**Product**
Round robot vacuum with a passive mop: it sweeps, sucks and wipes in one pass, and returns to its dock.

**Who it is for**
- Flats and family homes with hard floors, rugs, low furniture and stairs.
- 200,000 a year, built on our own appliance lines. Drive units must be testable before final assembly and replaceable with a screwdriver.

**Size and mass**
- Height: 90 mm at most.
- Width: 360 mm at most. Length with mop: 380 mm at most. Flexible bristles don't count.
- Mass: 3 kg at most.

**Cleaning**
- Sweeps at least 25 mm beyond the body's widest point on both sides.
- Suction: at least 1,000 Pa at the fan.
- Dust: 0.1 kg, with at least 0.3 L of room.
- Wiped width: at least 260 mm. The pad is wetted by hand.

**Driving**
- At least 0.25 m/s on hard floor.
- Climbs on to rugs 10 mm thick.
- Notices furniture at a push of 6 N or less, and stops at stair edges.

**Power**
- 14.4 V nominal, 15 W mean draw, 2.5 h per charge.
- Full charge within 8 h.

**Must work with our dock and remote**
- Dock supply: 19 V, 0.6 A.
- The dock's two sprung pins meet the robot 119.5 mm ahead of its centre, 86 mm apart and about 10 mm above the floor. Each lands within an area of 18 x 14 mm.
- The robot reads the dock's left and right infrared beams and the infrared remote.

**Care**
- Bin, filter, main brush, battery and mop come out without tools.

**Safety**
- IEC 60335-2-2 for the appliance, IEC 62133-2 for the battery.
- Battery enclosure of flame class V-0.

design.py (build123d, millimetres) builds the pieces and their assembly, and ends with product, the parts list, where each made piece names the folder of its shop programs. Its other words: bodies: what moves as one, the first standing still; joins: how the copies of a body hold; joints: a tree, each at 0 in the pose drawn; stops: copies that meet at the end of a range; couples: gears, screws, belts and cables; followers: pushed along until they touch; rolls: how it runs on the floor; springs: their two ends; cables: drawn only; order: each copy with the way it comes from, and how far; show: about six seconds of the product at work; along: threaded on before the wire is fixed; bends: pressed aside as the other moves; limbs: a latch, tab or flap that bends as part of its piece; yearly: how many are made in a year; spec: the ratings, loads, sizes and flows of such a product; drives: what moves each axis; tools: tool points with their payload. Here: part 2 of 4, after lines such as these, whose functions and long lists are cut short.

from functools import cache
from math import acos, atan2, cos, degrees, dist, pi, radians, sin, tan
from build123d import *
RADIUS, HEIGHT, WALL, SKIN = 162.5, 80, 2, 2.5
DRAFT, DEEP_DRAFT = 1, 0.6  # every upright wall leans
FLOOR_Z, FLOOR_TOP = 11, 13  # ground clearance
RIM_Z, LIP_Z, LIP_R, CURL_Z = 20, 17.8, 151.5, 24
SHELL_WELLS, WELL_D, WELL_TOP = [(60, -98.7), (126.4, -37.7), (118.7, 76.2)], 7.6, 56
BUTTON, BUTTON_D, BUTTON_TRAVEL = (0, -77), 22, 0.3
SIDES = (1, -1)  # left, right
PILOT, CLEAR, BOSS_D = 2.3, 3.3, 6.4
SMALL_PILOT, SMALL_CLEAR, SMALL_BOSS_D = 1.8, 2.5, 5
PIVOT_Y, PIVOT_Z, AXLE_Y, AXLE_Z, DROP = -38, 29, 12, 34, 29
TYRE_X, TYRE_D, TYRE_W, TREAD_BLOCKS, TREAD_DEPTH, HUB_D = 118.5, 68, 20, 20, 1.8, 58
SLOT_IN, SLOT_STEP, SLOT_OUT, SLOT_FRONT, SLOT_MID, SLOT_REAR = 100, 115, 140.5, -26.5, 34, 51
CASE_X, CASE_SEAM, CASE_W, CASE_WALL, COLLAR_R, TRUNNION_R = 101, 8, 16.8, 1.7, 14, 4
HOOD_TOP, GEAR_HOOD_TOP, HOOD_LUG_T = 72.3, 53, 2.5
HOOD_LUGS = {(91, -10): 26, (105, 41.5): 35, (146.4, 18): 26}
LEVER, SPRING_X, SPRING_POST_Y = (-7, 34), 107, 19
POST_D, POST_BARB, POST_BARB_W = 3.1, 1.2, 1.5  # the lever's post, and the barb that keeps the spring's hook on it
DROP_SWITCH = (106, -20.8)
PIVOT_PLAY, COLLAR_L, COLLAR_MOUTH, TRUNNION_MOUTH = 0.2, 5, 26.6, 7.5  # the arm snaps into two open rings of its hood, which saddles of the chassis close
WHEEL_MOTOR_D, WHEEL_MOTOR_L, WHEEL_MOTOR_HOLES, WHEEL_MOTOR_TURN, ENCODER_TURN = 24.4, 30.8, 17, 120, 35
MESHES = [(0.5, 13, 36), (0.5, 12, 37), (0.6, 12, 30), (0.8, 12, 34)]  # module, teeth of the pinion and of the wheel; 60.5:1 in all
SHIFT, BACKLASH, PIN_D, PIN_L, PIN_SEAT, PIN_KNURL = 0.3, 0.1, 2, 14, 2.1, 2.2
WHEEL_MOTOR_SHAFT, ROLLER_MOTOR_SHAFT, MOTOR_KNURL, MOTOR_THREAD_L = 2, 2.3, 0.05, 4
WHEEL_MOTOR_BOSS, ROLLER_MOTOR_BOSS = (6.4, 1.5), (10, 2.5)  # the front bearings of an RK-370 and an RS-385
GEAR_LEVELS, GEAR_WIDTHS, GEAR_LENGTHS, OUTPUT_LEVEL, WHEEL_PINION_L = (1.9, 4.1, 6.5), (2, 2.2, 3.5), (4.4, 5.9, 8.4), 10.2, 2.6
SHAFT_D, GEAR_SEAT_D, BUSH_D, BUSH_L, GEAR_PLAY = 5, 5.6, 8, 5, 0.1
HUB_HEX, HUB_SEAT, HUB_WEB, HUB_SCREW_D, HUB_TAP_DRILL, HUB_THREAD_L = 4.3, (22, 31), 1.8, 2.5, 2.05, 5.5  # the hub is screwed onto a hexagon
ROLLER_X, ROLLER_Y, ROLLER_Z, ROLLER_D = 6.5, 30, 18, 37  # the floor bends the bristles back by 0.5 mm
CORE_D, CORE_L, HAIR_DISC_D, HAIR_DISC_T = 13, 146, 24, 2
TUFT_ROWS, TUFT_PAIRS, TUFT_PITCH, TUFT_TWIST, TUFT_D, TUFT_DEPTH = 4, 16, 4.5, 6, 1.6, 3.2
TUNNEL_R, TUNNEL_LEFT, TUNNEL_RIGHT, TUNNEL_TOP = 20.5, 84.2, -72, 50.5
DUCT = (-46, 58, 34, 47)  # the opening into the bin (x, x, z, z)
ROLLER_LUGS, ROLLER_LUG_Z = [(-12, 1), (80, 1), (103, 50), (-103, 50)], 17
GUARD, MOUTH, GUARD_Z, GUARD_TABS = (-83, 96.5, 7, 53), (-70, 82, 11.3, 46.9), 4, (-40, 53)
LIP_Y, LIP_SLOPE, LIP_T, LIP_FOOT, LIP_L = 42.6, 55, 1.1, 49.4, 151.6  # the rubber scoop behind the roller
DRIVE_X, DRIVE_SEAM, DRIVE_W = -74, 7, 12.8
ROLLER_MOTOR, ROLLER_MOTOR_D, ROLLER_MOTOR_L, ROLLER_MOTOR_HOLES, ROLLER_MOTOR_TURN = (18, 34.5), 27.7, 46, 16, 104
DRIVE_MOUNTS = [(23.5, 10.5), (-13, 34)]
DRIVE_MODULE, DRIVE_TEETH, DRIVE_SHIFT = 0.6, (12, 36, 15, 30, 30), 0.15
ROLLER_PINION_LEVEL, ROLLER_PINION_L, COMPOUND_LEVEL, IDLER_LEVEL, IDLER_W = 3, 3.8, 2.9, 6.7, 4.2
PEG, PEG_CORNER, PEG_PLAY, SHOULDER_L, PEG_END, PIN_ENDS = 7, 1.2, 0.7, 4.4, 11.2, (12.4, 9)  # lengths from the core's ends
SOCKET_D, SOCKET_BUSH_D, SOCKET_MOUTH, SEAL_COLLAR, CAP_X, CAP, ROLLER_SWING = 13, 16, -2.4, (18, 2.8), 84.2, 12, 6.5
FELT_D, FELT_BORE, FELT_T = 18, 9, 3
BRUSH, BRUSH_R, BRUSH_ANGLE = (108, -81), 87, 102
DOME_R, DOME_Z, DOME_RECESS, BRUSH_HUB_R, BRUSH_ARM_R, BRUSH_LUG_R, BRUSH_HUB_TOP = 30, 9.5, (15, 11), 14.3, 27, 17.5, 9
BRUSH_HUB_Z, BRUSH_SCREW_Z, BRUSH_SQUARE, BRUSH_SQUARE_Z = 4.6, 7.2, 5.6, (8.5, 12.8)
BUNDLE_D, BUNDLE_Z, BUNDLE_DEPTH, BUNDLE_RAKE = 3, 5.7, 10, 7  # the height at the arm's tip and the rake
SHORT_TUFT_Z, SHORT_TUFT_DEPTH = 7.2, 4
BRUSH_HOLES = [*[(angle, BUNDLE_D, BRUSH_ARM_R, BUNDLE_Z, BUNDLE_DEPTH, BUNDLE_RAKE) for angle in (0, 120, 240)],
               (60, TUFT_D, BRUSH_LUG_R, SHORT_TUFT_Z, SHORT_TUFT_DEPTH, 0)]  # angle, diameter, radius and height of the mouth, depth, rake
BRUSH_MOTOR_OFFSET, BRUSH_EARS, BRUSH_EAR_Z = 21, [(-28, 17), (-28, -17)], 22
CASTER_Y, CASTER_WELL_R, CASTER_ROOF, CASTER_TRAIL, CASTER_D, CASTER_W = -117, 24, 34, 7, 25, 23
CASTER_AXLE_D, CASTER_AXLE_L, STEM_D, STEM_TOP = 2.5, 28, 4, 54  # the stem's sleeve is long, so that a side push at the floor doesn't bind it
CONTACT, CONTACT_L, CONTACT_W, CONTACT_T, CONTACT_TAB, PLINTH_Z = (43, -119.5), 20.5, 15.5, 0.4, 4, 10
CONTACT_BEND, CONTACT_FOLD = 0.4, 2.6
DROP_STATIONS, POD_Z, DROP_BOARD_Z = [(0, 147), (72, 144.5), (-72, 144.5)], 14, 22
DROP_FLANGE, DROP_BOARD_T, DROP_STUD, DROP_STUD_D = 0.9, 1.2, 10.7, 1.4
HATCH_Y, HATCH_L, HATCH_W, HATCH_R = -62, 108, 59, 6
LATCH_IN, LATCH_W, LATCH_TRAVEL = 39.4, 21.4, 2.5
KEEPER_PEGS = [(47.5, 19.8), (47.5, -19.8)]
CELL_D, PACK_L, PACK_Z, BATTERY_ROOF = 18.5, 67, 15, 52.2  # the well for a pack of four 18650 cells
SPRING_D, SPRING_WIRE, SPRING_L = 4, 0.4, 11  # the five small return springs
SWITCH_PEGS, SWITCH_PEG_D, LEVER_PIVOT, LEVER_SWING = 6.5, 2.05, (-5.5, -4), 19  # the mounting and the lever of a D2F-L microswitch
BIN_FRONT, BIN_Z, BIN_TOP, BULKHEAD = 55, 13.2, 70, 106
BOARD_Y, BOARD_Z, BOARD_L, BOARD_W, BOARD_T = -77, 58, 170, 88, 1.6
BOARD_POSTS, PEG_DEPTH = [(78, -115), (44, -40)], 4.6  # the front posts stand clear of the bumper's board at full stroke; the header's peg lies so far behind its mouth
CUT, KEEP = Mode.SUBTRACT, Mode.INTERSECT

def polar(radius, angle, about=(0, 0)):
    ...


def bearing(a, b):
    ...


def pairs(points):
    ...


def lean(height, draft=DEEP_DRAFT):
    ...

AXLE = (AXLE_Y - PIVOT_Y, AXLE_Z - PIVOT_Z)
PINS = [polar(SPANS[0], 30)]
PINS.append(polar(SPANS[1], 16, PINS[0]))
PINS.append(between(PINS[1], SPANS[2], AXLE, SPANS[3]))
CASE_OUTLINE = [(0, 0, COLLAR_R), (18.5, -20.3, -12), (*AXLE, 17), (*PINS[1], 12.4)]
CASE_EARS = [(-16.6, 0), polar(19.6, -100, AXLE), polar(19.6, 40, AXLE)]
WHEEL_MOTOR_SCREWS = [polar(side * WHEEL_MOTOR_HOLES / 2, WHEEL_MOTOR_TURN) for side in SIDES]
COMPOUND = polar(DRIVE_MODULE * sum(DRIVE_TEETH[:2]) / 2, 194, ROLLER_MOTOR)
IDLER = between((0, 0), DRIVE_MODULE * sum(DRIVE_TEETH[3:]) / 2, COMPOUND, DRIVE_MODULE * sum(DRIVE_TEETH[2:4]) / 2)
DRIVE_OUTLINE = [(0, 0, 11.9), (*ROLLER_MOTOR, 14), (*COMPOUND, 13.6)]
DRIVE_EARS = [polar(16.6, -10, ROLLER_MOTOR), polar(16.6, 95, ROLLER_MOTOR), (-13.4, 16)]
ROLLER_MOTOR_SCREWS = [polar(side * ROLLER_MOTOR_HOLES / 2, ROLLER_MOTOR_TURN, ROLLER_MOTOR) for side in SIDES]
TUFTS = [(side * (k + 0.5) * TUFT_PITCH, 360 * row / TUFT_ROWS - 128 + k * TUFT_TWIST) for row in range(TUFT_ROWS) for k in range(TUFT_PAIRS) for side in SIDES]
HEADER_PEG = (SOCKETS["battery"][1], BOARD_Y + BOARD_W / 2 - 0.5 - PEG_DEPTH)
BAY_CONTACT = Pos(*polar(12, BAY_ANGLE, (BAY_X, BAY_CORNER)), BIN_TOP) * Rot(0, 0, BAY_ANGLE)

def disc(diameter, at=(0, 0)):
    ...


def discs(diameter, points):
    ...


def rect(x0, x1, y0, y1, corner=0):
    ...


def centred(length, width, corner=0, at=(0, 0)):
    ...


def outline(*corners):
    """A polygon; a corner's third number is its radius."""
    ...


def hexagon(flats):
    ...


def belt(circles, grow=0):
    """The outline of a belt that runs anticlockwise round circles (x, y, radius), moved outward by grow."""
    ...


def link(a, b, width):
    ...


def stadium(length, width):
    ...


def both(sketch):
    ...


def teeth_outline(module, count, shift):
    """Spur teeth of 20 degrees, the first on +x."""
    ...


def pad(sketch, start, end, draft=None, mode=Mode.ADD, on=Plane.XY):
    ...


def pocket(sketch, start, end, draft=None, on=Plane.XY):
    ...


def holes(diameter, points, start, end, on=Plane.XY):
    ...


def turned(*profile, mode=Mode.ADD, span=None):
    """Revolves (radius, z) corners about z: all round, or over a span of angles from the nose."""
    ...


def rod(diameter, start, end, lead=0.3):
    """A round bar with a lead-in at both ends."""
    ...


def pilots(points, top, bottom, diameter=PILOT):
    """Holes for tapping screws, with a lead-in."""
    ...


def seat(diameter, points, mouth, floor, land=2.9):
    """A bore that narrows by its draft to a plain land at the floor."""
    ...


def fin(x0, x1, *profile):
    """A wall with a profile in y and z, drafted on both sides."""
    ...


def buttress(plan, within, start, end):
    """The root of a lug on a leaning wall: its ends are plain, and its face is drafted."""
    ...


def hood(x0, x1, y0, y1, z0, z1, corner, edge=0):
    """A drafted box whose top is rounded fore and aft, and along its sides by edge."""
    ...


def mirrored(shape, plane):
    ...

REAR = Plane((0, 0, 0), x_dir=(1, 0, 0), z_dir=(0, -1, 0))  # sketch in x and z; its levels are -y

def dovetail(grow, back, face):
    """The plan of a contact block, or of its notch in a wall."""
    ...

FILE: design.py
# ---------------------------------------------------------------- wheel modules

@cache
def make_left_wheel_housing():
    outer_x, roof, inner_foot, outer_foot = CASE_X + CASE_W + 0.3, GEAR_HOOD_TOP - WALL, PIVOT_Z - 6, PIVOT_Z - 3
    pegs = [(DROP_SWITCH[0] + way * SWITCH_PEGS / 2, DROP_SWITCH[1]) for way in SIDES]
    with BuildPart() as part:
        add(hood(SLOT_STEP - 1.8, SLOT_OUT + 1.8, SLOT_FRONT - 1.8, SLOT_REAR + 1.8, RIM_Z, HOOD_TOP, 24, 2.5))
        add(hood(SLOT_IN - 1.8, SLOT_STEP + 5, SLOT_FRONT - 20, SLOT_MID + 1.8, RIM_Z, GEAR_HOOD_TOP, 7, 2.2))
        pocket(rect(90, SLOT_STEP - 1.5, -60, SLOT_FRONT + 1.5) + rect(90, 130, -60, SLOT_FRONT - 1.6), GEAR_HOOD_TOP + 1, RIM_Z - 1, DEEP_DRAFT)
        inner, rear, outer = HOOD_LUGS
        plans = [belt([(*inner, 3.8), (SLOT_IN - 3, inner[1], 4.5)]), link(rear, (rear[0], SLOT_MID), 7.6), link(outer, (SLOT_OUT, outer[1]), 7.6)]
        around = rect(SLOT_IN - 2.1, SLOT_OUT + 2.1, SLOT_FRONT - 2.1, SLOT_MID + 2.1)
        roots = [centred(2, 9.4, 0, (SLOT_IN - 2, inner[1])), centred(8, 2, 0, (rear[0], SLOT_MID + 2)), centred(2, 8, 0, (SLOT_OUT + 2, outer[1]))]
        for (lug, level), plan, root in zip(HOOD_LUGS.items(), plans, roots):
            pad(plan - disc(CLEAR, lug), level, level + HOOD_LUG_T)
            buttress(root, around, level, RIM_Z)
        buttress(rect(SLOT_IN - 3, SLOT_IN - 1, PIVOT_Y + 16, PIVOT_Y + 18.4), around, inner_foot, RIM_Z)
        buttress(rect(outer_x, 121.1, SLOT_FRONT - 3, SLOT_FRONT - 1), around, outer_foot, RIM_Z)
        add(hood(SLOT_STEP, SLOT_OUT, SLOT_FRONT, SLOT_REAR, RIM_Z, HOOD_TOP - WALL, 22, 0.8), mode=CUT)
        add(hood(SLOT_IN, outer_x + 0.3, SLOT_FRONT - 40, SLOT_MID, RIM_Z, roof, 5), mode=CUT)
        pocket(rect(90, SLOT_IN + 1, -60, PIVOT_Y + 17.3), RIM_Z - 1, inner_foot)
        # the two open rings into which the arm's journals snap
        fin(SLOT_IN - 3.5, CASE_X - 0.1, (PIVOT_Y - 17, inner_foot), (PIVOT_Y + 18, inner_foot), (PIVOT_Y + 17.7, PIVOT_Z + 17), (PIVOT_Y - 16.7, PIVOT_Z + 17, 15))
        fin(outer_x - 0.2, 120.8, (PIVOT_Y - 6, outer_foot), (SLOT_FRONT - 0.5, outer_foot), (SLOT_FRONT - 0.5, PIVOT_Z + 10), (PIVOT_Y - 5.8, PIVOT_Z + 6, 4))
        pocket(rect(SLOT_IN, outer_x + 0.3, SLOT_FRONT + 0.8, 0) + rect(SLOT_STEP, outer_x + 0.3, SLOT_FRONT - 2.3, 0), RIM_Z, roof)
        for radius, mouth, foot, start, end in ((COLLAR_R - 0.1, COLLAR_MOUTH, inner_foot, 90, CASE_X), (TRUNNION_R, TRUNNION_MOUTH, outer_foot, outer_x - 1, 122)):
            holes(2 * radius + PIVOT_PLAY, [(PIVOT_Y, PIVOT_Z)], start, end, Plane.YZ)
            half = [(mouth / 2 + 0.9, foot - 0.5), (mouth / 2, foot + 1.2), (mouth / 2, PIVOT_Z)]
            pocket(outline(*[(PIVOT_Y + y, z) for y, z in half], *[(PIVOT_Y - y, z) for y, z in reversed(half)]), start, end, 0, Plane.YZ)
        # the spring's hook over its window, and the pegs of the switch
        post, hook = SPRING_POST_Y, PIVOT_Z + LEVER[1]
        fin(SPRING_X - 1.5, SPRING_X + 1.5, (post - 8, GEAR_HOOD_TOP - 1), (post + 2, GEAR_HOOD_TOP - 1), (post + 2.15, hook + 0.6), (post + 4, hook + 1.2), (post + 3.9, hook + 3), (post - 1.4, hook + 3), (post - 1.5, hook - 3.5))
        pocket(rect(SPRING_X - 1.8, SPRING_X + 1.8, post + 2, post + 4.6), roof - 0.5, GEAR_HOOD_TOP + 0.5)
        pad(discs(SWITCH_PEG_D, pegs), GEAR_HOOD_TOP - 1, GEAR_HOOD_TOP + 2.9, 0)
    return part.part


def make_right_wheel_housing():
    return mirrored(make_left_wheel_housing(), Plane.YZ)


def gear_shell(circles, ears, seam, face, ear_face):
    """Half of a gear case, from its seam to its outer face, with the ears of its screws."""
    way = 1 if face > seam else -1
    pad(belt(circles), seam, face, DEEP_DRAFT)
    roots = [polar(4, bearing(ear, min(circles, key=lambda circle: dist(ear, circle[:2]) + 99 * (circle[2] < 0))), ear) for ear in ears]
    pad([link(ear, root, SMALL_BOSS_D + 0.4) for ear, root in zip(ears, roots)], seam, ear_face, DEEP_DRAFT)
    pocket(belt(circles, -CASE_WALL), seam, face - way * CASE_WALL, DEEP_DRAFT)


def lap(circles, seam, mode):
    """The tongue on a lid's rim, or the rebate that takes it."""
    play = 0.1 * (mode == CUT)
    pad(belt(circles, 0.8 - CASE_WALL + play) - belt(circles, -CASE_WALL - 5 * play), seam, seam - 0.8 - play, 3, mode)


@cache
def make_left_gear_case():
    with BuildPart() as part:
        gear_shell(CASE_OUTLINE, CASE_EARS, CASE_SEAM, 0, 5)
        lap(CASE_OUTLINE, CASE_SEAM, CUT)
        pad(disc(2 * COLLAR_R - 0.2) - disc(WHEEL_MOTOR_D + 0.1) - disc(4.4, PINS[0]), 0, -COLLAR_L)  # it centres the motor's can, and is the arm's inner journal
        lever = belt([(0, 8, 4), (*LEVER, 2.6)])
        pad(lever - belt(CASE_OUTLINE, -1), 0, 3)
        buttress(lever - belt(CASE_OUTLINE, -0.5), belt(CASE_OUTLINE, 0.6), 3, CASE_SEAM)
        post, hook = Pos(*LEVER) * Rot(0, 0, 180 + DROP / 2), SPRING_X - CASE_X  # the barb points to where the hook bears at half the drop
        pad(disc(POST_D, LEVER), 2, hook + 3.5, DEEP_DRAFT)
        pad(post * rect(0, POST_D / 2 + POST_BARB, -POST_BARB_W / 2, POST_BARB_W / 2), hook + 1, hook + 3.5)
        pocket(post * centred(3, POST_BARB_W + 0.4, 0, (POST_D / 2 + 1.1, 0)), 0, hook + 1)  # the notch through which the mould forms the barb
        for pin, level in zip(PINS, GEAR_LEVELS):
            pad(disc(4.6, pin), 1, level - 0.1)
        pad(disc(BUSH_D + 3.4, AXLE), 1, OUTPUT_LEVEL - 0.2)
        seat(BUSH_D - 0.06, [AXLE], OUTPUT_LEVEL, OUTPUT_LEVEL - 0.2 - BUSH_L)
        pocket(disc(BUSH_D - 1.2, AXLE), OUTPUT_LEVEL, CASE_WALL)
        seat(PIN_SEAT, PINS[:2], CASE_SEAM, 0)
        seat(PIN_SEAT, PINS[2:], CASE_SEAM, 2.2)
        holes(8.4, [(0, 0)], -1, 3)  # the motor goes in with its pinion on
        holes(3.3, WHEEL_MOTOR_SCREWS, -1, 3)
        holes(SMALL_CLEAR, CASE_EARS, 4, CASE_SEAM)
    return part.part


def make_right_gear_case():
    return mirrored(make_left_gear_case(), Plane.XZ)


@cache
def make_left_gear_lid():
    inner = CASE_W - CASE_WALL
    with BuildPart() as part:
        gear_shell(CASE_OUTLINE, CASE_EARS, CASE_SEAM, CASE_W, CASE_W - 0.5)
        lap(CASE_OUTLINE, CASE_SEAM, Mode.ADD)
        for pin, level, length in zip(PINS[:2], GEAR_LEVELS, GEAR_LENGTHS):
            pad(disc(4.6, pin), inner + 1, level + length + 0.2)
        pad(disc(5, PINS[2]), CASE_W, CASE_W + 1)
        pad(disc(2 * TRUNNION_R), CASE_W, 19.6)
        pocket(disc(2 * TRUNNION_R - 3.6), 20, CASE_W)
        pad(disc(BUSH_D + 3.6, AXLE), CASE_W, 21.5)
        seat(BUSH_D - 0.06, [AXLE], inner, inner + BUSH_L)
        pocket(disc(SHAFT_D + 0.8, AXLE), inner, 22)
        seat(PIN_D + 0.08, PINS[:2], 6, 14.6)
        holes(PIN_D + 0.08, PINS[2:], 14, 16.5)
        pilots(CASE_EARS, CASE_SEAM, 15.2, SMALL_PILOT)
    return part.part


def make_right_gear_lid():
    return mirrored(make_left_gear_lid(), Plane.XZ)


def compound_gear(wheel, wheel_width, pinion, length):
    with BuildPart() as part:
        pad(teeth_outline(*wheel), 0, wheel_width, 0)
        pad(teeth_outline(*pinion), wheel_width, length, 0)
        holes(PIN_D + GEAR_PLAY, [(0, 0)], 0, length)
    return part.part


def stage_gear(stage):
    """The wheel of one stage with the pinion of the next."""
    (module, _, teeth), (next_module, next_teeth, _) = MESHES[stage:stage + 2]
    return compound_gear((module, teeth, -SHIFT), GEAR_WIDTHS[stage], (next_module, next_teeth, SHIFT), GEAR_LENGTHS[stage])


def make_reduction_gear():
    return stage_gear(0)


def make_second_gear():
    return stage_gear(1)


def make_third_gear():
    return stage_gear(2)


def make_output_gear():
    with BuildPart() as part:
        pad(teeth_outline(MESHES[3][0], MESHES[3][2], -SHIFT), 0, 4.7, 0)
        for face, floor in ((0, 1.3), (4.7, 3.4)):
            pocket(disc(20.4) - disc(10), face, floor, 10)
        holes(GEAR_SEAT_D - 0.1, [(0, 0)], 0, 4.7)
    return part.part


def pinion(module, count, shaft, length):
    with BuildPart() as part:
        pad(teeth_outline(module, count, SHIFT), 0, length, 0)
        holes(shaft, [(0, 0)], 0, length)
    return part.part


def make_wheel_pinion():
    return pinion(*MESHES[0][:2], WHEEL_MOTOR_SHAFT, WHEEL_PINION_L)


def bush(bore, outer):
    """Its outside is fluted in the die, and the crests bite into the plastic seat."""
    crest = outer / 2 + 0.015
    with BuildPart() as part:
        end = [(bore / 2, 0), (crest - 0.55, 0), (crest - 0.3, 0.25), (crest, 0.25)]
        turned(*end, *[(radius, BUSH_L - z) for radius, z in reversed(end)])
        with PolarLocations(crest + 0.45, 2 * outer):
            holes(1.2, [(0, 0)], 0, BUSH_L)
    return part.part


def make_bush():
    return bush(SHAFT_D + 0.08, BUSH_D)


SHAFT_PROFILE = [(0, 5), (SHAFT_D / 2 - 0.3, 5), (SHAFT_D / 2, 5.3), (SHAFT_D / 2, OUTPUT_LEVEL), (GEAR_SEAT_D / 2, OUTPUT_LEVEL + 0.5), (GEAR_SEAT_D / 2, 14.4), (SHAFT_D / 2, 14.9),
                 (SHAFT_D / 2, HUB_SEAT[1] - 0.5), (SHAFT_D / 2 - 0.5, HUB_SEAT[1]), (0, HUB_SEAT[1])]
PIN_PROFILE = [(0, 0), (PIN_KNURL / 2 - 0.2, 0), (PIN_KNURL / 2, 0.2), (PIN_KNURL / 2, 1.4), (PIN_D / 2, 1.6), (PIN_D / 2, PIN_L - 0.2), (PIN_D / 2 - 0.2, PIN_L), (0, PIN_L)]
STEM_PROFILE = [(0, 27.7), (STEM_D / 2 - 0.3, 27.7), (STEM_D / 2, 28), (STEM_D / 2, STEM_TOP + 0.2), (3.5, STEM_TOP + 0.2), (3.5, STEM_TOP + 1.4), (3.2, STEM_TOP + 1.7), (0, STEM_TOP + 1.7)]


def make_gear_pin():
    with BuildPart() as part:
        turned(*PIN_PROFILE)
    return part.part


def make_wheel_shaft():
    with BuildPart() as part:
        turned(*SHAFT_PROFILE)
        pocket(disc(2 * SHAFT_D) - hexagon(HUB_HEX), *HUB_SEAT, 0)
        holes(HUB_SCREW_D, [(0, 0)], HUB_SEAT[1], HUB_SEAT[1] - HUB_THREAD_L)
        holes(HUB_TAP_DRILL, [(0, 0)], HUB_SEAT[1], HUB_SEAT[1] - HUB_THREAD_L - 1)
    return part.part


def make_wheel_hub():
    radius, floor = HUB_D / 2, CASE_X + HUB_SEAT[1] - TYRE_X
    with BuildPart() as part:
        turned((0, TYRE_W - 1), (radius - 6, TYRE_W - 1), (radius - 5, TYRE_W), (radius - lean(TYRE_W), TYRE_W), (radius, 0), (radius - 2, 0), (radius - 2.2, TYRE_W - 3, 1),
               (4.7, TYRE_W - 3, 1), (4.5, 4.6), (0, 4.6))
        with PolarLocations(0, 6):
            pad(rect(3.5, radius - 1.5, -0.65, 0.65), TYRE_W - 2.5, 9)
        pocket(hexagon(HUB_HEX + 0.02), floor - 2.9, floor)
        pocket(hexagon(HUB_HEX + 0.02), floor - 2.9, 4.6, -DEEP_DRAFT)
        pocket(hexagon(HUB_HEX + 0.9), 4.6, 5.1, 45)
        holes(HUB_SCREW_D + 0.3, [(0, 0)], floor, TYRE_W)
        pocket(disc(5.8), TYRE_W - 1, floor + HUB_WEB)
    return part.part


def make_tyre():
    radius, pitch = TYRE_D / 2, 360 / TREAD_BLOCKS
    with BuildPart() as part:
        turned((HUB_D / 2, 0), (radius - 0.15, 0, 1), (radius, TYRE_W / 2), (radius - 0.15, TYRE_W, 1), (HUB_D / 2 - lean(TYRE_W), TYRE_W))
        gap = outline((radius - TREAD_DEPTH, -2.2), (radius + 1, -2.9), (radius + 1, 2.9), (radius - TREAD_DEPTH, 2.2))
        for face, offset in ((0, 0), (TYRE_W, pitch / 2)):
            with PolarLocations(0, TREAD_BLOCKS, offset):
                pocket(gap, face, TYRE_W / 2 + (0.2 if face else -0.2))
    return part.part


SUSPENSION_SPRING_D, SUSPENSION_WIRE = 6, 0.6
SUSPENSION_SPRING_L = SPRING_POST_Y - PIVOT_Y - LEVER[0] - 3


def make_suspension_spring():
    with BuildPart() as part:
        pad(disc(SUSPENSION_SPRING_D) - disc(SUSPENSION_SPRING_D - 2 * SUSPENSION_WIRE), 0, SUSPENSION_SPRING_L, 0)
    return part.part


def can_motor(diameter, length, shaft, boss, spacing, thread):
    """A brushed motor's can behind z = 0."""
    with BuildPart() as part:
        turned((0, boss[1]), (boss[0] / 2, boss[1]), (boss[0] / 2, 0), (diameter / 2, 0, 1), (diameter / 2, -length), (0, -length))
        holes(shaft + 0.1, [(0, 0)], boss[1], -length)
        holes(thread, pairs([(spacing / 2, 0)]), 0, -MOTOR_THREAD_L)
        pocket(both(rect(diameter / 2 - 0.8, diameter, -4, 4)), 9.5 - length, 7 - length)
    return part.part


def make_wheel_motor():
    return can_motor(WHEEL_MOTOR_D, WHEEL_MOTOR_L, WHEEL_MOTOR_SHAFT, WHEEL_MOTOR_BOSS, WHEEL_MOTOR_HOLES, 3)


def make_wheel_rotor():
    with BuildPart() as part:
        rod(WHEEL_MOTOR_SHAFT, -WHEEL_MOTOR_L - 7.5, GEAR_LEVELS[0] + 0.2, 0.1)
        rod(WHEEL_MOTOR_SHAFT + MOTOR_KNURL, GEAR_LEVELS[0], GEAR_LEVELS[0] + WHEEL_PINION_L, 0.2)
        turned((0, -WHEEL_MOTOR_L - 2.6), (9.5, -WHEEL_MOTOR_L - 2.6), (9.5, -WHEEL_MOTOR_L - 6.6, 1.5), (0, -WHEEL_MOTOR_L - 6.6))
    return part.part


def make_encoder_board():
    with BuildPart() as part:
        pad(disc(27) + rect(0, 18, -8, 8, 1) - disc(4), -WHEEL_MOTOR_L, -WHEEL_MOTOR_L - 1.6)
        pad(rect(11, 17, -7, 7), -WHEEL_MOTOR_L - 1.6, -WHEEL_MOTOR_L - 6.4, 0)
        pad(rect(-12.6, -10.6, -2, 2), -WHEEL_MOTOR_L - 1.6, -WHEEL_MOTOR_L - 6, 0)
    return part.part


# ---------------------------------------------------------------- roller module

def tunnel(grow):
    """The section of the roller's tunnel in y and z."""
    radius, top = TUNNEL_R + grow, TUNNEL_TOP + grow
    return outline((ROLLER_Y - radius - 0.2, FLOOR_TOP), (ROLLER_Y + radius + 0.7, FLOOR_TOP), (ROLLER_Y + radius + 0.7 - lean(top - FLOOR_TOP), top), (ROLLER_Y + radius - 5 - grow * 1.3, top),
                   (ROLLER_Y + 2 - grow * 0.3, ROLLER_Z + radius), (ROLLER_Y - radius + 0.1, ROLLER_Z + radius, radius - 0.5))

def make_roller_housing():
    mounts = [(ROLLER_Y - u, ROLLER_Z + v) for u, v in DRIVE_MOUNTS]
    with BuildPart(mode=Mode.PRIVATE) as room:
        pad(tunnel(0), TUNNEL_RIGHT - 1, TUNNEL_LEFT + 1, 0, on=Plane.YZ)
        pad(rect(TUNNEL_RIGHT, TUNNEL_LEFT, 0, 60), FLOOR_TOP, 60, mode=KEEP)
        pad(rect(TUNNEL_LEFT - 1, CAP_X + 7.3, ROLLER_Y - CAP / 2 - 0.2, ROLLER_Y + CAP / 2 + 0.2), FLOOR_TOP, ROLLER_Z + CAP / 2 + 0.05, 0.5)
        half = SEAL_COLLAR[0] / 2 + 0.2
        pad(outline((ROLLER_Y - half - 0.2, FLOOR_TOP), (ROLLER_Y + half + 0.2, FLOOR_TOP), (ROLLER_Y + half, ROLLER_Z + half, half - 0.5), (ROLLER_Y - half, ROLLER_Z + half, half - 0.5)),
            DRIVE_X - 1, TUNNEL_RIGHT + 1, 0, on=Plane.YZ)
        pad([rect(x - 7, x + 7, 5, 11) for x in GUARD_TABS], FLOOR_TOP, FLOOR_TOP + 2.6)
    with BuildPart() as part:
        pad(tunnel(1.8), DRIVE_X, TUNNEL_LEFT + 3, 0, on=Plane.YZ)
        pad(rect(DRIVE_X - 5, TUNNEL_LEFT + 1.8, 0, 60), FLOOR_TOP, 60, mode=KEEP)
        pad(rect(TUNNEL_LEFT, CAP_X + 9.1, ROLLER_Y - CAP / 2 - 2, ROLLER_Y + CAP / 2 + 2), FLOOR_TOP, ROLLER_Z + CAP / 2 + 1.9)
        for x in (-15, 37):
            pad(rect(x - 0.7, x + 0.7, ROLLER_Y - 4, ROLLER_Y + 17), ROLLER_Z + 20, TUNNEL_TOP)
        for (y, z), foot in zip(mounts, (FLOOR_TOP, 44)):
            pad(rect(DRIVE_X - 0.4, DRIVE_X + 4.6, y - 2.8, y + 4), foot, z + 2.8)
        pocket(rect(DRIVE_X - 1, DRIVE_X, 0, 60), FLOOR_TOP, 60, 0)
        arms = [link(lug, (lug[0], 10), 7) for lug in ROLLER_LUGS[:2]] + [link(lug, (lug[0] * 0.68, lug[1] - 0.5), 5.8) for lug in ROLLER_LUGS[2:]]
        pad(arms, ROLLER_LUG_Z, ROLLER_LUG_Z + WALL)
        pad(both(rect(70, 98.5, 48.8, 50.4)), ROLLER_LUG_Z + 1.5, ROLLER_LUG_Z + 7.5)
        add(room.part, mode=CUT)
        holes(SMALL_CLEAR, ROLLER_LUGS, ROLLER_LUG_Z - 1, ROLLER_LUG_Z + 3)
        holes(SMALL_PILOT, mounts, DRIVE_X - 1, DRIVE_X + 4.7, Plane.YZ)
        pocket(rect(*DUCT, 3), -ROLLER_Y - TUNNEL_R - 3, -ROLLER_Y - TUNNEL_R + 0.3, 0, REAR)
    return part.part


def make_drive_case():
    with BuildPart() as part:
        gear_shell(DRIVE_OUTLINE, DRIVE_EARS, DRIVE_SEAM, 0, 0.4)
        lap(DRIVE_OUTLINE, DRIVE_SEAM, CUT)
        lugs = [link(mount, near, 6.4) - belt(DRIVE_OUTLINE, -0.5) for mount, near in zip(DRIVE_MOUNTS, ((12, 14), COMPOUND))]
        pad(lugs, 0, 2)
        buttress(lugs, belt(DRIVE_OUTLINE, 0.25), 2, DRIVE_SEAM)
        pad(disc(SOCKET_BUSH_D + 4.8), 1, 6)
        pad(disc(SEAL_COLLAR[0]), 0, -SEAL_COLLAR[1])  # the roller's felt runs on this collar
        seat(SOCKET_BUSH_D - 0.06, [(0, 0)], 6, 1, land=2)
        pocket(disc(SOCKET_D + 0.8), 1, -SEAL_COLLAR[1], 2)
        pad(disc(4.6, COMPOUND), 1, COMPOUND_LEVEL - 0.1)
        pad(disc(4.2, IDLER), 1, IDLER_LEVEL - 0.1)
        holes(PIN_SEAT, [COMPOUND, IDLER], -1, 7)
        holes(ROLLER_MOTOR_BOSS[0] + 0.1, [ROLLER_MOTOR], -1, 3)
        holes(2.8, ROLLER_MOTOR_SCREWS, -1, 3)
        holes(SMALL_CLEAR, DRIVE_MOUNTS, -1, 3)
        pilots(DRIVE_EARS, DRIVE_SEAM, 1.4, SMALL_PILOT)
    return part.part


def make_drive_lid():
    inner = DRIVE_W - CASE_WALL
    with BuildPart() as part:
        gear_shell(DRIVE_OUTLINE, DRIVE_EARS, DRIVE_SEAM, DRIVE_W, DRIVE_SEAM + 1.8)
        lap(DRIVE_OUTLINE, DRIVE_SEAM, Mode.ADD)
        pad(discs(5, [COMPOUND, IDLER]), DRIVE_W, DRIVE_W + 2.8)
        holes(PIN_D + 0.08, [COMPOUND, IDLER], inner, 14.4)
        pad(disc(BUSH_D + 3.4), DRIVE_W, inner + BUSH_L + 2)
        seat(BUSH_D - 0.06, [(0, 0)], inner, inner + BUSH_L)
        pocket(disc(SHAFT_D + 1.2), inner, inner + BUSH_L + 0.6)
        holes(SMALL_CLEAR, DRIVE_EARS, DRIVE_SEAM, DRIVE_SEAM + 2)
    return part.part


def make_roller_pinion():
    return pinion(DRIVE_MODULE, DRIVE_TEETH[0], ROLLER_MOTOR_SHAFT, ROLLER_PINION_L)


def make_roller_reduction_gear():
    return compound_gear((DRIVE_MODULE, DRIVE_TEETH[1], -SHIFT), 6.2 - COMPOUND_LEVEL, (DRIVE_MODULE, DRIVE_TEETH[2], DRIVE_SHIFT), 10.9 - COMPOUND_LEVEL)


def make_idler():
    with BuildPart() as part:
        pad(teeth_outline(DRIVE_MODULE, DRIVE_TEETH[3], -DRIVE_SHIFT), 0, IDLER_W, 0)
        pocket(disc(13) - disc(5), IDLER_W, 2.4, 5)
        holes(PIN_D + GEAR_PLAY, [(0, 0)], 0, IDLER_W)
    return part.part


def make_socket_gear():
    with BuildPart() as part:
        pad(teeth_outline(DRIVE_MODULE, DRIVE_TEETH[4], DRIVE_SHIFT), 6.3, 10.3, 0)
        journal = SOCKET_D / 2 - 0.03
        turned((0, SOCKET_MOUTH), (journal - 0.4, SOCKET_MOUTH), (journal - 0.1, SOCKET_MOUTH + 0.3), (journal, 1.5), (journal, 7), (0, 7))
        pad(disc(7.6), 10, 10.9)
        rod(SHAFT_D - 0.04, 10, 16)
        square = PEG + PEG_PLAY  # the play lets the roller swing out by its far end
        pocket(Rot(0, 0, 45) * centred(square + 0.06, square + 0.06, PEG_CORNER), SOCKET_MOUTH, 4.4, 0.5)
        pocket(Rot(0, 0, 45) * centred(square + 0.9, square + 0.9, PEG_CORNER + 0.45), SOCKET_MOUTH, SOCKET_MOUTH + 0.5, 45)
        pocket(disc(PEG - 0.2), 3, 7.5)
        holes(2, [(0, 0)], 16, 9)
    return part.part


def make_socket_bush():
    return bush(SOCKET_D + 0.08, SOCKET_BUSH_D)


def make_roller_motor():
    return can_motor(ROLLER_MOTOR_D, ROLLER_MOTOR_L, ROLLER_MOTOR_SHAFT, ROLLER_MOTOR_BOSS, ROLLER_MOTOR_HOLES, 2.5)


def make_roller_rotor():
    with BuildPart() as part:
        rod(ROLLER_MOTOR_SHAFT, -ROLLER_MOTOR_L - 2, ROLLER_PINION_LEVEL + 0.2, 0.1)
        rod(ROLLER_MOTOR_SHAFT + MOTOR_KNURL, ROLLER_PINION_LEVEL, ROLLER_PINION_LEVEL + ROLLER_PINION_L, 0.2)
    return part.part


def tuft_place(z, angle):
    """A tuft's root in the core, whose axis is z."""
    return Pos(0, 0, z) * Rot(0, 0, angle) * Pos(CORE_D / 2 - TUFT_DEPTH, 0, 0) * Rot(0, 90, 0)


def make_roller_core(drilled=True):
    """One moulding on a steel pin, with a hair guard disc at each end and the square peg at -z."""
    end, bore, disc_r, neck = CORE_L / 2, SHAFT_D / 2, HAIR_DISC_D / 2, FELT_BORE / 2
    half = [(CORE_D / 2, end - 2.2), (CORE_D / 2 + 0.5, end - 1.7), (CORE_D / 2 + 0.5, end), (disc_r, end + 0.5), (disc_r, end + HAIR_DISC_T - 0.45), (neck, end + HAIR_DISC_T), (neck, end + SHOULDER_L), (bore, end + SHOULDER_L)]
    with BuildPart() as part:
        turned(*half, *[(radius, -z) for radius, z in reversed(half)])
        pad(Rot(0, 0, 45) * centred(PEG, PEG, PEG_CORNER) - disc(SHAFT_D), -end - SHOULDER_L, -end - PEG_END, 0)
        if drilled:
            with Locations(*[tuft_place(*tuft) for tuft in TUFTS]):
                holes(TUFT_D, [(0, 0)], 0, TUFT_DEPTH + 1)
    return part.part


def make_roller_pin():
    with BuildPart() as part:
        rod(SHAFT_D, -CORE_L / 2 - PIN_ENDS[0], CORE_L / 2 + PIN_ENDS[1], 0.2)
    return part.part


def make_roller_tuft():
    length = (ROLLER_D - CORE_D) / 2 + TUFT_DEPTH
    with BuildPart() as part:
        turned((0, 0), (TUFT_D / 2 + 0.02, 0), (TUFT_D / 2 + 0.02, TUFT_DEPTH + 0.1), (1.9, length - 0.1), (0, length))
    return part.part


def make_end_cap():
    with BuildPart() as part:
        pad(centred(CAP, CAP, 1.5), 0, 7, DEEP_DRAFT)
        seat(BUSH_D - 0.06, [(0, 0)], 0, BUSH_L)
        pocket(disc(SHAFT_D + 1.2), 0, BUSH_L + 0.7)
    return part.part


def make_felt_washer():
    with BuildPart() as part:
        pad(disc(FELT_D) - disc(FELT_BORE), 0, FELT_T)
    return part.part


def snap_tab(foot, catch):
    """The section of a tab that rises behind x = 0; its barb reaches over an edge on the +x side, and lets go by a ramp."""
    return outline((-1.15, foot), (0, foot), (0.1, catch - 0.2), (0.9, catch + 0.45), (0.9, catch + 0.7), (-0.1, catch + 2.4), (-0.95, catch + 2.4))


def scoop(z):
    """Where the face of the lip lies at a height."""
    return LIP_Y + z / tan(radians(LIP_SLOPE))


def make_guard():
    x0, x1, y0, y1 = GUARD
    tabs = [Pos(x, y0) * Rot(0, 0, -90) for x in GUARD_TABS] + [Pos(x1, 47), Pos(x0, 47) * Rot(0, 0, 180)]
    with BuildPart() as part:
        pad(rect(*GUARD, 1.5), FLOOR_TOP, GUARD_Z)
        chamfer(part.edges().group_by(Axis.Z)[0], 1)
        pocket(rect(x0 + 1.8, x1 - 1.8, y0 + 1.8, y1 - 1.8), FLOOR_TOP, GUARD_Z + 1.8)
        pad([rect(DRIVE_X + 0.3, TUNNEL_RIGHT + 0.2, y0 + 1, y1 - 1), rect(TUNNEL_LEFT - 0.2, TUNNEL_LEFT + 1.6, y0 + 1, y1 - 1)], GUARD_Z + 1, FLOOR_TOP)
        pad(rect(CAP_X + 4, CAP_X + 5.6, ROLLER_Y - 5, ROLLER_Y + 5), GUARD_Z + 1, ROLLER_Z - CAP / 2)
        pocket(rect(TUNNEL_LEFT - 1, TUNNEL_LEFT + 3, ROLLER_Y - CAP / 2 - 0.3, ROLLER_Y + CAP / 2 + 0.3), FLOOR_TOP, ROLLER_Z - CAP / 2)
        back = ROLLER_Y + TUNNEL_R + 0.5  # two posts in the tunnel's rear corners keep it from sliding aft
        for x in (TUNNEL_RIGHT + 1, TUNNEL_LEFT - 1.1):
            pad(rect(x - 1.1, x + 1.1, back - 4.2, y1 - 1), GUARD_Z + 1, FLOOR_TOP)
            pad(rect(x - 0.8, x + 0.8, back - 4, back), FLOOR_TOP, FLOOR_TOP + 3)
        # the lip lies on a ramp with its foot in a groove, and the roller housing clamps its upper edge
        ends = ((MOUTH[0] + MOUTH[1] + way * (LIP_L + 0.2)) / 2 for way in (-1, 1))
        pocket(rect(*ends, back - 1, y1 + 1), FLOOR_TOP, FLOOR_TOP - 0.9)
        pad(outline((MOUTH[3], GUARD_Z + 0.5), (LIP_FOOT, GUARD_Z + 0.5), (LIP_FOOT, 7.6), (scoop(7.6) + LIP_T, 7.6)), MOUTH[0] - 1, MOUTH[1] + 1, 0, on=Plane.YZ)
        holes(24.4, [(ROLLER_Y, ROLLER_Z)], x0 - 1, x0 + 3, Plane.YZ)
        holes(FELT_D + 0.6, [(ROLLER_Y, ROLLER_Z)], DRIVE_X, TUNNEL_RIGHT + 1, Plane.YZ)
        pocket(rect(*MOUTH, 1), GUARD_Z - 0.5, GUARD_Z + 2.5)
        pocket(outline((scoop(GUARD_Z) + LIP_T, GUARD_Z), (scoop(7) + LIP_T, 7), (scoop(GUARD_Z) - 1, 7)), *MOUTH[:2], 0, Plane.YZ)
        with Locations(*tabs):
            pocket(rect(-2.4, 1, -4.6, 4.6), FLOOR_TOP, GUARD_Z + 1.8, 0.5)
            pad(snap_tab(GUARD_Z + 1.5, FLOOR_TOP + 0.05).translate((-0.05, 0)), -3.4, 3.4, 0, on=REAR)
    return part.part


LIP_PROFILE = [(LIP_Y, 0), (LIP_Y + LIP_T, 0), (scoop(7.6) + LIP_T, 7.6), (LIP_FOOT - 0.1, 7.6), (LIP_FOOT - 0.1, GUARD_Z + 1.8), (GUARD[3] - 1.8, GUARD_Z + 1.8), (GUARD[3] - 1.8, FLOOR_TOP - 0.9),
               (GUARD[3] - 0.2, FLOOR_TOP - 0.9), (GUARD[3] - 0.2, FLOOR_TOP + 0.1), (GUARD[3] - 2.3, FLOOR_TOP + 0.1), (scoop(9.5), 9.5)]


def make_lip():
    with BuildPart() as part:
        pad(outline(*LIP_PROFILE), -LIP_L / 2, LIP_L / 2, 0, on=Plane.YZ)
    return part.part


# ---------------------------------------------------------------- side brushes and caster

def tuft_axis(angle, radius, z, rake):
    """At the mouth of a hole in the brush hub; its z points out along the bristles."""
    return Rot(0, 0, angle) * Pos(radius, 0, z) * Rot(0, 90 + rake, 0)


def make_brush_hub(drilled=True):
    top, (floor, neck) = BRUSH_HUB_TOP, BRUSH_SQUARE_Z
    under = lambda radius: BUNDLE_Z - BUNDLE_D / 2 - 0.7 + (BRUSH_ARM_R - radius) * tan(radians(BUNDLE_RAKE))
    arm = outline((0, -10), (14, -4.2, 12), (21, -3.8), (21.5, -3.4), (BRUSH_ARM_R, -3.3), (BRUSH_ARM_R, 3.3), (21.5, 3.4), (21, 3.8), (14, 4.2, 12), (0, 10))
    with BuildPart(mode=Mode.PRIVATE) as arms:
        with PolarLocations(0, 3):
            pad(arm, top, 3, 6)
        turned((0, 0), (BRUSH_ARM_R + 2, 0), (BRUSH_ARM_R + 2, under(BRUSH_ARM_R + 2)), (5, under(5)), (0, under(5)), mode=CUT)
    with BuildPart() as part:
        turned((0, BRUSH_HUB_Z), (7, BRUSH_HUB_Z, 3), (BRUSH_HUB_R, 7, 2), (BRUSH_HUB_R + 0.1, top), (BRUSH_HUB_R, DOME_RECESS[1] - 0.5), (0, DOME_RECESS[1] - 0.5))
        add(arms.part)
        pad(Rot(0, 0, 60) * outline((4, -6), (BRUSH_LUG_R, -1.9), (BRUSH_LUG_R, 1.9), (4, 6)), top, 5.4, 6)
        pocket(disc(25) - disc(10.6), DOME_RECESS[1], 8.6, 5)
        pad(disc(10.6), top - 0.5, neck, DRAFT)
        pocket(centred(BRUSH_SQUARE + 0.25, BRUSH_SQUARE + 0.25), neck, floor, 0.5)
        holes(7.4, [(0, 0)], BRUSH_HUB_Z - 1, BRUSH_SCREW_Z)
        holes(3.3, [(0, 0)], BRUSH_HUB_Z, neck)
        for angle, diameter, radius, z, depth, rake in BRUSH_HOLES if drilled else []:
            holes(diameter, [(0, 0)], -depth, 1, Plane(tuft_axis(angle, radius, z, rake)))
    return part.part


def make_bristle_bundle():
    """As it lies: free, it would run on at its rake to 2.3 mm under the floor, which bends its last 17 mm flat."""
    height = lambda radius: BUNDLE_Z - (radius - BRUSH_ARM_R) * tan(radians(BUNDLE_RAKE))
    rows = [(BRUSH_ARM_R + 0.1, BUNDLE_Z, 2, 1.6), (33, height(33), 2.4, 1.2), (50, height(50), 3, 0.8), (60, height(60) + 0.1, 3.4, 0.75), (70, 0.7, 3.8, 0.7), (BRUSH_R, 0.6, 5, 0.6)]  # radius, height, half width, half depth
    with BuildPart() as part:
        for radius, z, wide, deep in rows:
            with BuildSketch(Plane.YZ.offset(radius)):
                with Locations((0, z)):
                    Ellipse(wide, deep)
        loft(ruled=True)
        pad(disc(BUNDLE_D + 0.04), -BUNDLE_DEPTH, 0.5, 0, on=Plane(tuft_axis(0, BRUSH_ARM_R, BUNDLE_Z, BUNDLE_RAKE)))
        pocket([outline((58, k * 1.2), (BRUSH_R + 1, k * 2 - 0.25), (BRUSH_R + 1, k * 2 + 0.25)) for k in (-1.5, -0.5, 0.5, 1.5)], -1, 6, 0)
    return part.part


def make_short_tuft():
    with BuildPart() as part:
        turned((0, -SHORT_TUFT_DEPTH), (TUFT_D / 2 + 0.02, -SHORT_TUFT_DEPTH), (TUFT_D / 2 + 0.02, 0.1), (1.7, 4.5), (0, 4.5))
    return part.part


def make_brush_motor():
    motor = (-BRUSH_MOTOR_OFFSET, 0)
    with BuildPart() as part:
        pad(belt([(0, 0, 8.5), (*motor, 13.5)]), 17, 27, 0)
        pad([link(ear, motor, 7) for ear in BRUSH_EARS], BRUSH_EAR_Z, BRUSH_EAR_Z + 2)
        pad(disc(24.4, motor), 27, 49, 0)
        pad([disc(6.4, motor), *[centred(2, 0.6, 0, (motor[0], y)) for y in (-8, 8)]], 49, 51.5)
        holes(CLEAR, BRUSH_EARS, BRUSH_EAR_Z, BRUSH_EAR_Z + 2)
        holes(FELT_BORE + 0.2, [(0, 0)], 17, 25)
    return part.part


def make_brush_output():
    with BuildPart() as part:
        low, high = BRUSH_SQUARE_Z
        rod(FELT_BORE, high + 0.1, 24.9)
        pad(centred(BRUSH_SQUARE, BRUSH_SQUARE, 0.5), high + 0.5, low, 0)
        holes(3, [(0, 0)], low, low + 7)
    return part.part


def make_caster_cup():
    radius, top, axle = CASTER_WELL_R - 1, CASTER_ROOF - 1.5, (CASTER_TRAIL, CASTER_D / 2)
    half, reach = CASTER_W / 2 + 0.4, CASTER_D / 2 + 0.7
    well = lambda grow: rect(-half - grow, half + grow, CASTER_TRAIL - reach - grow, CASTER_TRAIL + reach + grow, 4.5 + grow)
    with BuildPart(mode=Mode.PRIVATE) as room:
        turned((0, 11.5), (radius - 2.3, 11.5, 8), (radius - 2, top), (0, top))
        pocket(rect(-30, 30, 14.5, 30), 9, 27.7)
        pocket(well(1.8), 9, 27.7)
        pocket(disc(8), 27, top + 1)
        pocket(rect(-16.3, 16.3, CASTER_TRAIL - 3, CASTER_TRAIL + 3), 9, 15.5)
    with BuildPart() as part:
        turned((0, 9.5), (radius - 0.3, 9.5, 10), (radius, top), (0, top))
        pad(rect(-18, 18, -8.5, 19, 10) & disc(2 * radius - 1), 18, 9, 3)
        add(room.part, mode=CUT)
        pad(disc(7.8), top - 1, CASTER_ROOF)
        pocket(well(0), 9, 25.9, 0.5)
        seat(STEM_D - 0.09, [(0, 0)], CASTER_ROOF, 27.5)
        for x in (-9, 0, 9):
            pocket(outline((-9.5, 8), (-9.5, 10), (-21.5, 10, 9.5), (-21.7, 22), (-26, 22), (-26, 8)).translate((1.9 * (x != 0) - 0.5, 0)), x - 0.6, x + 0.6, 0, Plane.YZ)
        holes(CASTER_AXLE_D + 0.05, [axle], -CASTER_AXLE_L / 2 - 0.2, CASTER_AXLE_L / 2 + 0.2, Plane.YZ)
        pocket(outline((axle[0] - 1.9, 8), (axle[0] + 1.9, 8), (axle[0] + 1.05, axle[1] - 1), (axle[0] + 1.05, axle[1]), (axle[0] - 1.05, axle[1]), (axle[0] - 1.05, axle[1] - 1)),
               -CASTER_AXLE_L / 2 - 0.2, CASTER_AXLE_L / 2 + 0.2, 0, Plane.YZ)
    return part.part


def make_caster_roller():
    half, radius = CASTER_W / 2, CASTER_D / 2
    with BuildPart() as part:
        with BuildSketch(Plane.XZ):
            with BuildLine():
                ThreePointArc((radius - 3, -half), (radius, 0), (radius - 3, half))
                Polyline((radius - 3, half), (0, half), (0, -half), (radius - 3, -half))
            make_face()
        revolve(axis=Axis.Z)
        for way in SIDES:
            pocket(disc(16.6) - disc(5.6), way * half, way * 1.2)
            pocket(disc(CASTER_AXLE_D + 0.2), 0, way * half, -DEEP_DRAFT)
    return part.part


def make_caster_stem():
    with BuildPart() as part:
        turned(*STEM_PROFILE)
    return part.part


# ---------------------------------------------------------------- sensors, supply and boards

def make_drop_housing(staked=True):
    floor, top = POD_Z + WALL + DROP_FLANGE, DROP_BOARD_Z + DROP_BOARD_T
    studs, head, height = pairs([(DROP_STUD, 0)]), 2.2, 0.6
    with BuildPart() as part:
        pad(stadium(24.06, 6.46), DROP_BOARD_Z, DROP_BOARD_Z - 2.9)  # this band is tight in the chassis's pod
        pad(stadium(23.8, 6.2), DROP_BOARD_Z - 2.9, floor, DRAFT)
        pad(centred(1.2, 4.9), floor, POD_Z + 0.4)  # keeps the lamp's light from the receiver
        pocket(both(rect(0.8, 9.6, -2.1, 2.1, 1.2)), DROP_BOARD_Z, floor + 1.2)
        pocket(both(rect(1.2, 9, -1.2, 1.2, 1)), floor + 1.3, floor)
        # two studs are heat staked over the board
        pad(discs(DROP_STUD_D, studs), DROP_BOARD_Z, top + (0 if staked else height * (head / DROP_STUD_D) ** 2), 0)
        if staked:
            pad(discs(head, studs), top, top + height)
    return part.part


def make_drop_window():
    with BuildPart() as part:
        pad(stadium(21.6, 4.8) & rect(0.7, 20, -5, 5), POD_Z + 0.4, POD_Z + WALL)
        pad(stadium(23.6, 6) & rect(0.7, 20, -5, 5), POD_Z + WALL, POD_Z + WALL + DROP_FLANGE)  # the housing holds it down by this flange
    return part.part


def make_drop_board():
    with BuildPart() as part:
        pad(centred(25.4, 6.4, 1), 0, DROP_BOARD_T)
        holes(DROP_STUD_D + 0.1, pairs([(DROP_STUD, 0)]), 0, DROP_BOARD_T)
    return part.part


def contact_section(folded):
    """A charging pad along its tabs, which are folded over inside the chassis or still stand."""
    t, inner, half, over = CONTACT_T, CONTACT_BEND, CONTACT_L / 2, CONTACT_FOLD
    top = t + WALL
    if folded:
        tip = [(half + inner + t, top + t, inner + t), (half - over, top + t), (half - over, top), (half + inner, top, inner)]
    else:
        end = top - inner + pi / 2 * (inner + t / 2) + over
        tip = [(half + inner + t, end), (half + inner, end)]
    return outline((0, 0), (half + inner + t, 0, inner + t), *tip, (half + inner, t, inner), (0, t))


def make_charging_pad(folded=True):
    with BuildPart() as part:
        pad(both(contact_section(folded)), -CONTACT_TAB / 2, CONTACT_TAB / 2, 0, on=REAR)
        pad(centred(CONTACT_L - 0.6, CONTACT_W, 1), 0, CONTACT_T)
    return part.part


def make_hatch():
    with BuildPart() as part:
        pad(centred(HATCH_L - 0.6, HATCH_W - 0.6, HATCH_R - 0.3), 0, WALL)
        pocket(centred(72, 39, 0.5), 0, 0.4)
        pocket(both(rect(LATCH_IN - LATCH_TRAVEL - 0.2, HATCH_L, -LATCH_W / 2 - 0.25, LATCH_W / 2 + 0.25)), 0, WALL)
        pad([rect(-32, 32, way * 25.4, way * 26.6) for way in SIDES], WALL, WALL + 3)
        pad(discs(1.8, pairs(KEEPER_PEGS)), WALL, WALL + 1.6)
    return part.part


def make_hatch_latch():
    end, top = HATCH_L / 2 - 0.3, WALL + 1.6
    with BuildPart() as part:
        pad(rect(LATCH_IN, end, -LATCH_W / 2, LATCH_W / 2, 0.6), 0, WALL + 0.1)
        pad(rect(38, end, -17.5, 17.5) + rect(38, 43, -20, 20), WALL + 0.1, top)
        for way in SIDES:
            pad(outline((end - 1, WALL + 0.1), (end + 2.2, WALL + 0.1), (end + 2.2, WALL + 0.6), (end + 0.6, top), (end - 1, top)), way * 13.6, way * 17.5, 0, on=REAR)
        pad(rect(37.6 + SPRING_L, 50.6, -2, 2), top, top + SPRING_D, 0.5)
        pocket(outline((51.5, -1.5), (47, -1.5), (47, -5.5), (42, 0), (47, 5.5), (47, 1.5), (51.5, 1.5)), 0, 0.3)
    return part.part


def make_latch_keeper():
    top = WALL + 1.8
    with BuildPart() as part:
        pad(rect(34.1, 51.4, -21.8, 21.8, 1), WALL, top + 1.4)
        pad(rect(36, 51.3, -3.8, 3.8), top + 1, top + 5.6)
        pocket(rect(38 - LATCH_TRAVEL, 43, -20.3, 20.3) + rect(40, 53, -17.8, 17.8), WALL, top)
        pocket(rect(37.55, 53, -2.3, 2.3), top, top + 4.1, 0.5)
        holes(1.9, KEEPER_PEGS, WALL, top)
    return part.part


def make_battery():
    cells = [(y * CELL_D / 2, z * CELL_D / 2) for y in SIDES for z in SIDES]
    with BuildPart() as part:
        pad(discs(CELL_D - 0.02, cells) + [centred(2 * CELL_D - 6, 2 * CELL_D - 6)], -PACK_L / 2, PACK_L / 2 - 2, 0)
        pad(centred(2 * CELL_D - 1, 2 * CELL_D - 1, CELL_D / 2 - 0.5), PACK_L / 2 - 2, PACK_L / 2)
    return part.part


def make_battery_pad():
    with BuildPart() as part:
        pad(centred(56, 30, 2), 0, 3)
    return part.part


def make_main_board():
    on_board = lambda points: [(x, y - BOARD_Y) for x, y in pairs(points)]
    with BuildPart() as part:
        pad(centred(BOARD_L, BOARD_W, 1), 0, BOARD_T)
        holes(2.4, on_board(BOARD_POSTS), 0, BOARD_T)
        holes(11, on_board(SHELL_WELLS[:1]), 0, BOARD_T)
        holes(3, [(HEADER_PEG[0], HEADER_PEG[1] - BOARD_Y)], 0, BOARD_T)
    return part.part


def make_socket(pins):
    """A JST PH side-entry header, its mouth at y = 0; the slot on top takes the plug's key."""
    width = 2 * pins + 1.9
    with BuildPart() as part:
        pad(rect(-width / 2, width / 2, 0, 7.6), 0, 4.8, 0)
        pocket(rect(0.6 - width / 2, width / 2 - 0.6, 0, 5), 0.6, 4.1, 0)
        pocket(rect(-0.6, 0.6, 0, 4), 4, 4.8)
    return part.part


def power_shroud(length):
    """The body of a three-pole Micro-Fit 3.0 header or panel plug, its mouth at y = 0."""
    pad(rect(-6.3, 6.3, 0, length), 0, 4.4, 0)
    pocket(rect(-4.5, 4.5, 0, 6.6), 0.5, 3.9, 0)
    pocket(rect(-0.6, 0.6, 0, 4), 3.8, 4.4)


def make_power_socket():
    with BuildPart() as part:
        power_shroud(9.9)
        pad(disc(2.9, (0, PEG_DEPTH)), 0, -2.8)
    return part.part


def make_panel_socket():
    with BuildPart() as part:
        power_shroud(16.9)
        pad(both(rect(6, 7.6, 0, 0.6)), 0, 4.4, 0)
        pad(both(outline((6.2, 2.65), (6.9, 2.65), (6.3, 5.5), (6.2, 5.5))), 1.2, 3.2)
    return part.part


def make_power_plug():
    with BuildPart() as part:
        pad(rect(-4.52, 4.52, -1, 6.6), 0.48, 3.92, 0)
        pad(rect(-4.9, 4.9, -7.4, -0.2), 0.2, 4.2, 0)
        pad(rect(-0.45, 0.45, -1, 3.8), 3.8, 4.3)
        pad(rect(-2, 2, -7, -2), 4, 5.3)
    return part.part


def make_plug(pins):
    width = 2 * pins + 0.74
    with BuildPart() as part:
        pad(rect(-width / 2, width / 2, -1, 5), 0.58, 4.12, 0)
        pad(rect(-width / 2 - 0.5, width / 2 + 0.5, -2.5, -0.8), 0.3, 4.5, 0)
        pad(rect(-0.45, 0.45, -1, 3.8), 4, 4.7)
    return part.part


def make_tact_switch():
    with BuildPart() as part:
        pad(centred(6, 6), 0, 3.5, 0)
        holes(3.7, [(0, 0)], 3.5, 2.5 - BUTTON_TRAVEL)
    return part.part


def make_tact_plunger():
    with BuildPart() as part:
        rod(3.5, 2.5, 5, 0.2)
    return part.part


def make_main_switch():
    with BuildPart() as part:
        pad(centred(10.5, 15, 0.8), 0, 1.5)
        pad(outline((-5, 1.5), (5, 1.5), (5, 2), (0, 2.2), (-5, 3.7)), -3, 3, 0, on=Plane.YZ)
        pad(centred(8.4, 13.2), 0, -9, 0)
        pad(both(outline((6, -2.3), (7.3, -2.3), (6.6, -6), (6, -6))), -2, 2, 0, on=Plane.YZ)
        pad([centred(3.6, 0.6, 0, (0, y)) for y in (-3, 3)], -9, -11.5)
    return part.part


def contact_block():
    """A two-pole block that is pushed into a dovetail in a wall's top; its face lies 0.45 behind y = 0."""
    pad(dovetail(0, -3, -0.45), 0, -8, 0.5)
    pad(rect(-7, 7, -4.5, -2.5), 0, -9, 0)


def make_spring_contact():
    with BuildPart() as part:
        contact_block()
        pad(discs(1.6, [(-2.5, -4), (2.5, -4)]), 1, -0.3, 0, on=REAR)
    return part.part


def make_contact_plate():
    with BuildPart() as part:
        contact_block()
        pad([centred(3.6, 4, 0, (x, -4)) for x in (-2.5, 2.5)], 1, 0.3, 0, on=REAR)
    return part.part


# ---------------------------------------------------------------- bin

BIN_CONTACT = BAY_CONTACT * Rot(0, 0, 180)
FAN_WINDOW = rect(-16, 16, DUCT[2] + 0.5, DUCT[3] - 0.5, 3)
VENTS = [centred(15, 2.4, 1.1, (x, z)) for x in (-68, -50, -32, 32, 50, 68) for z in range(32, 63, 5)]


def bin_bowl(inset):
    foot = RADIUS - lean(BIN_TOP - CURL_Z) - inset
    turned((0, BIN_Z + inset), (140 - inset / 5, BIN_Z + inset), (foot, LIP_Z + 1 + inset, 5.5 - inset), (RADIUS - inset, BIN_TOP), (0, BIN_TOP))
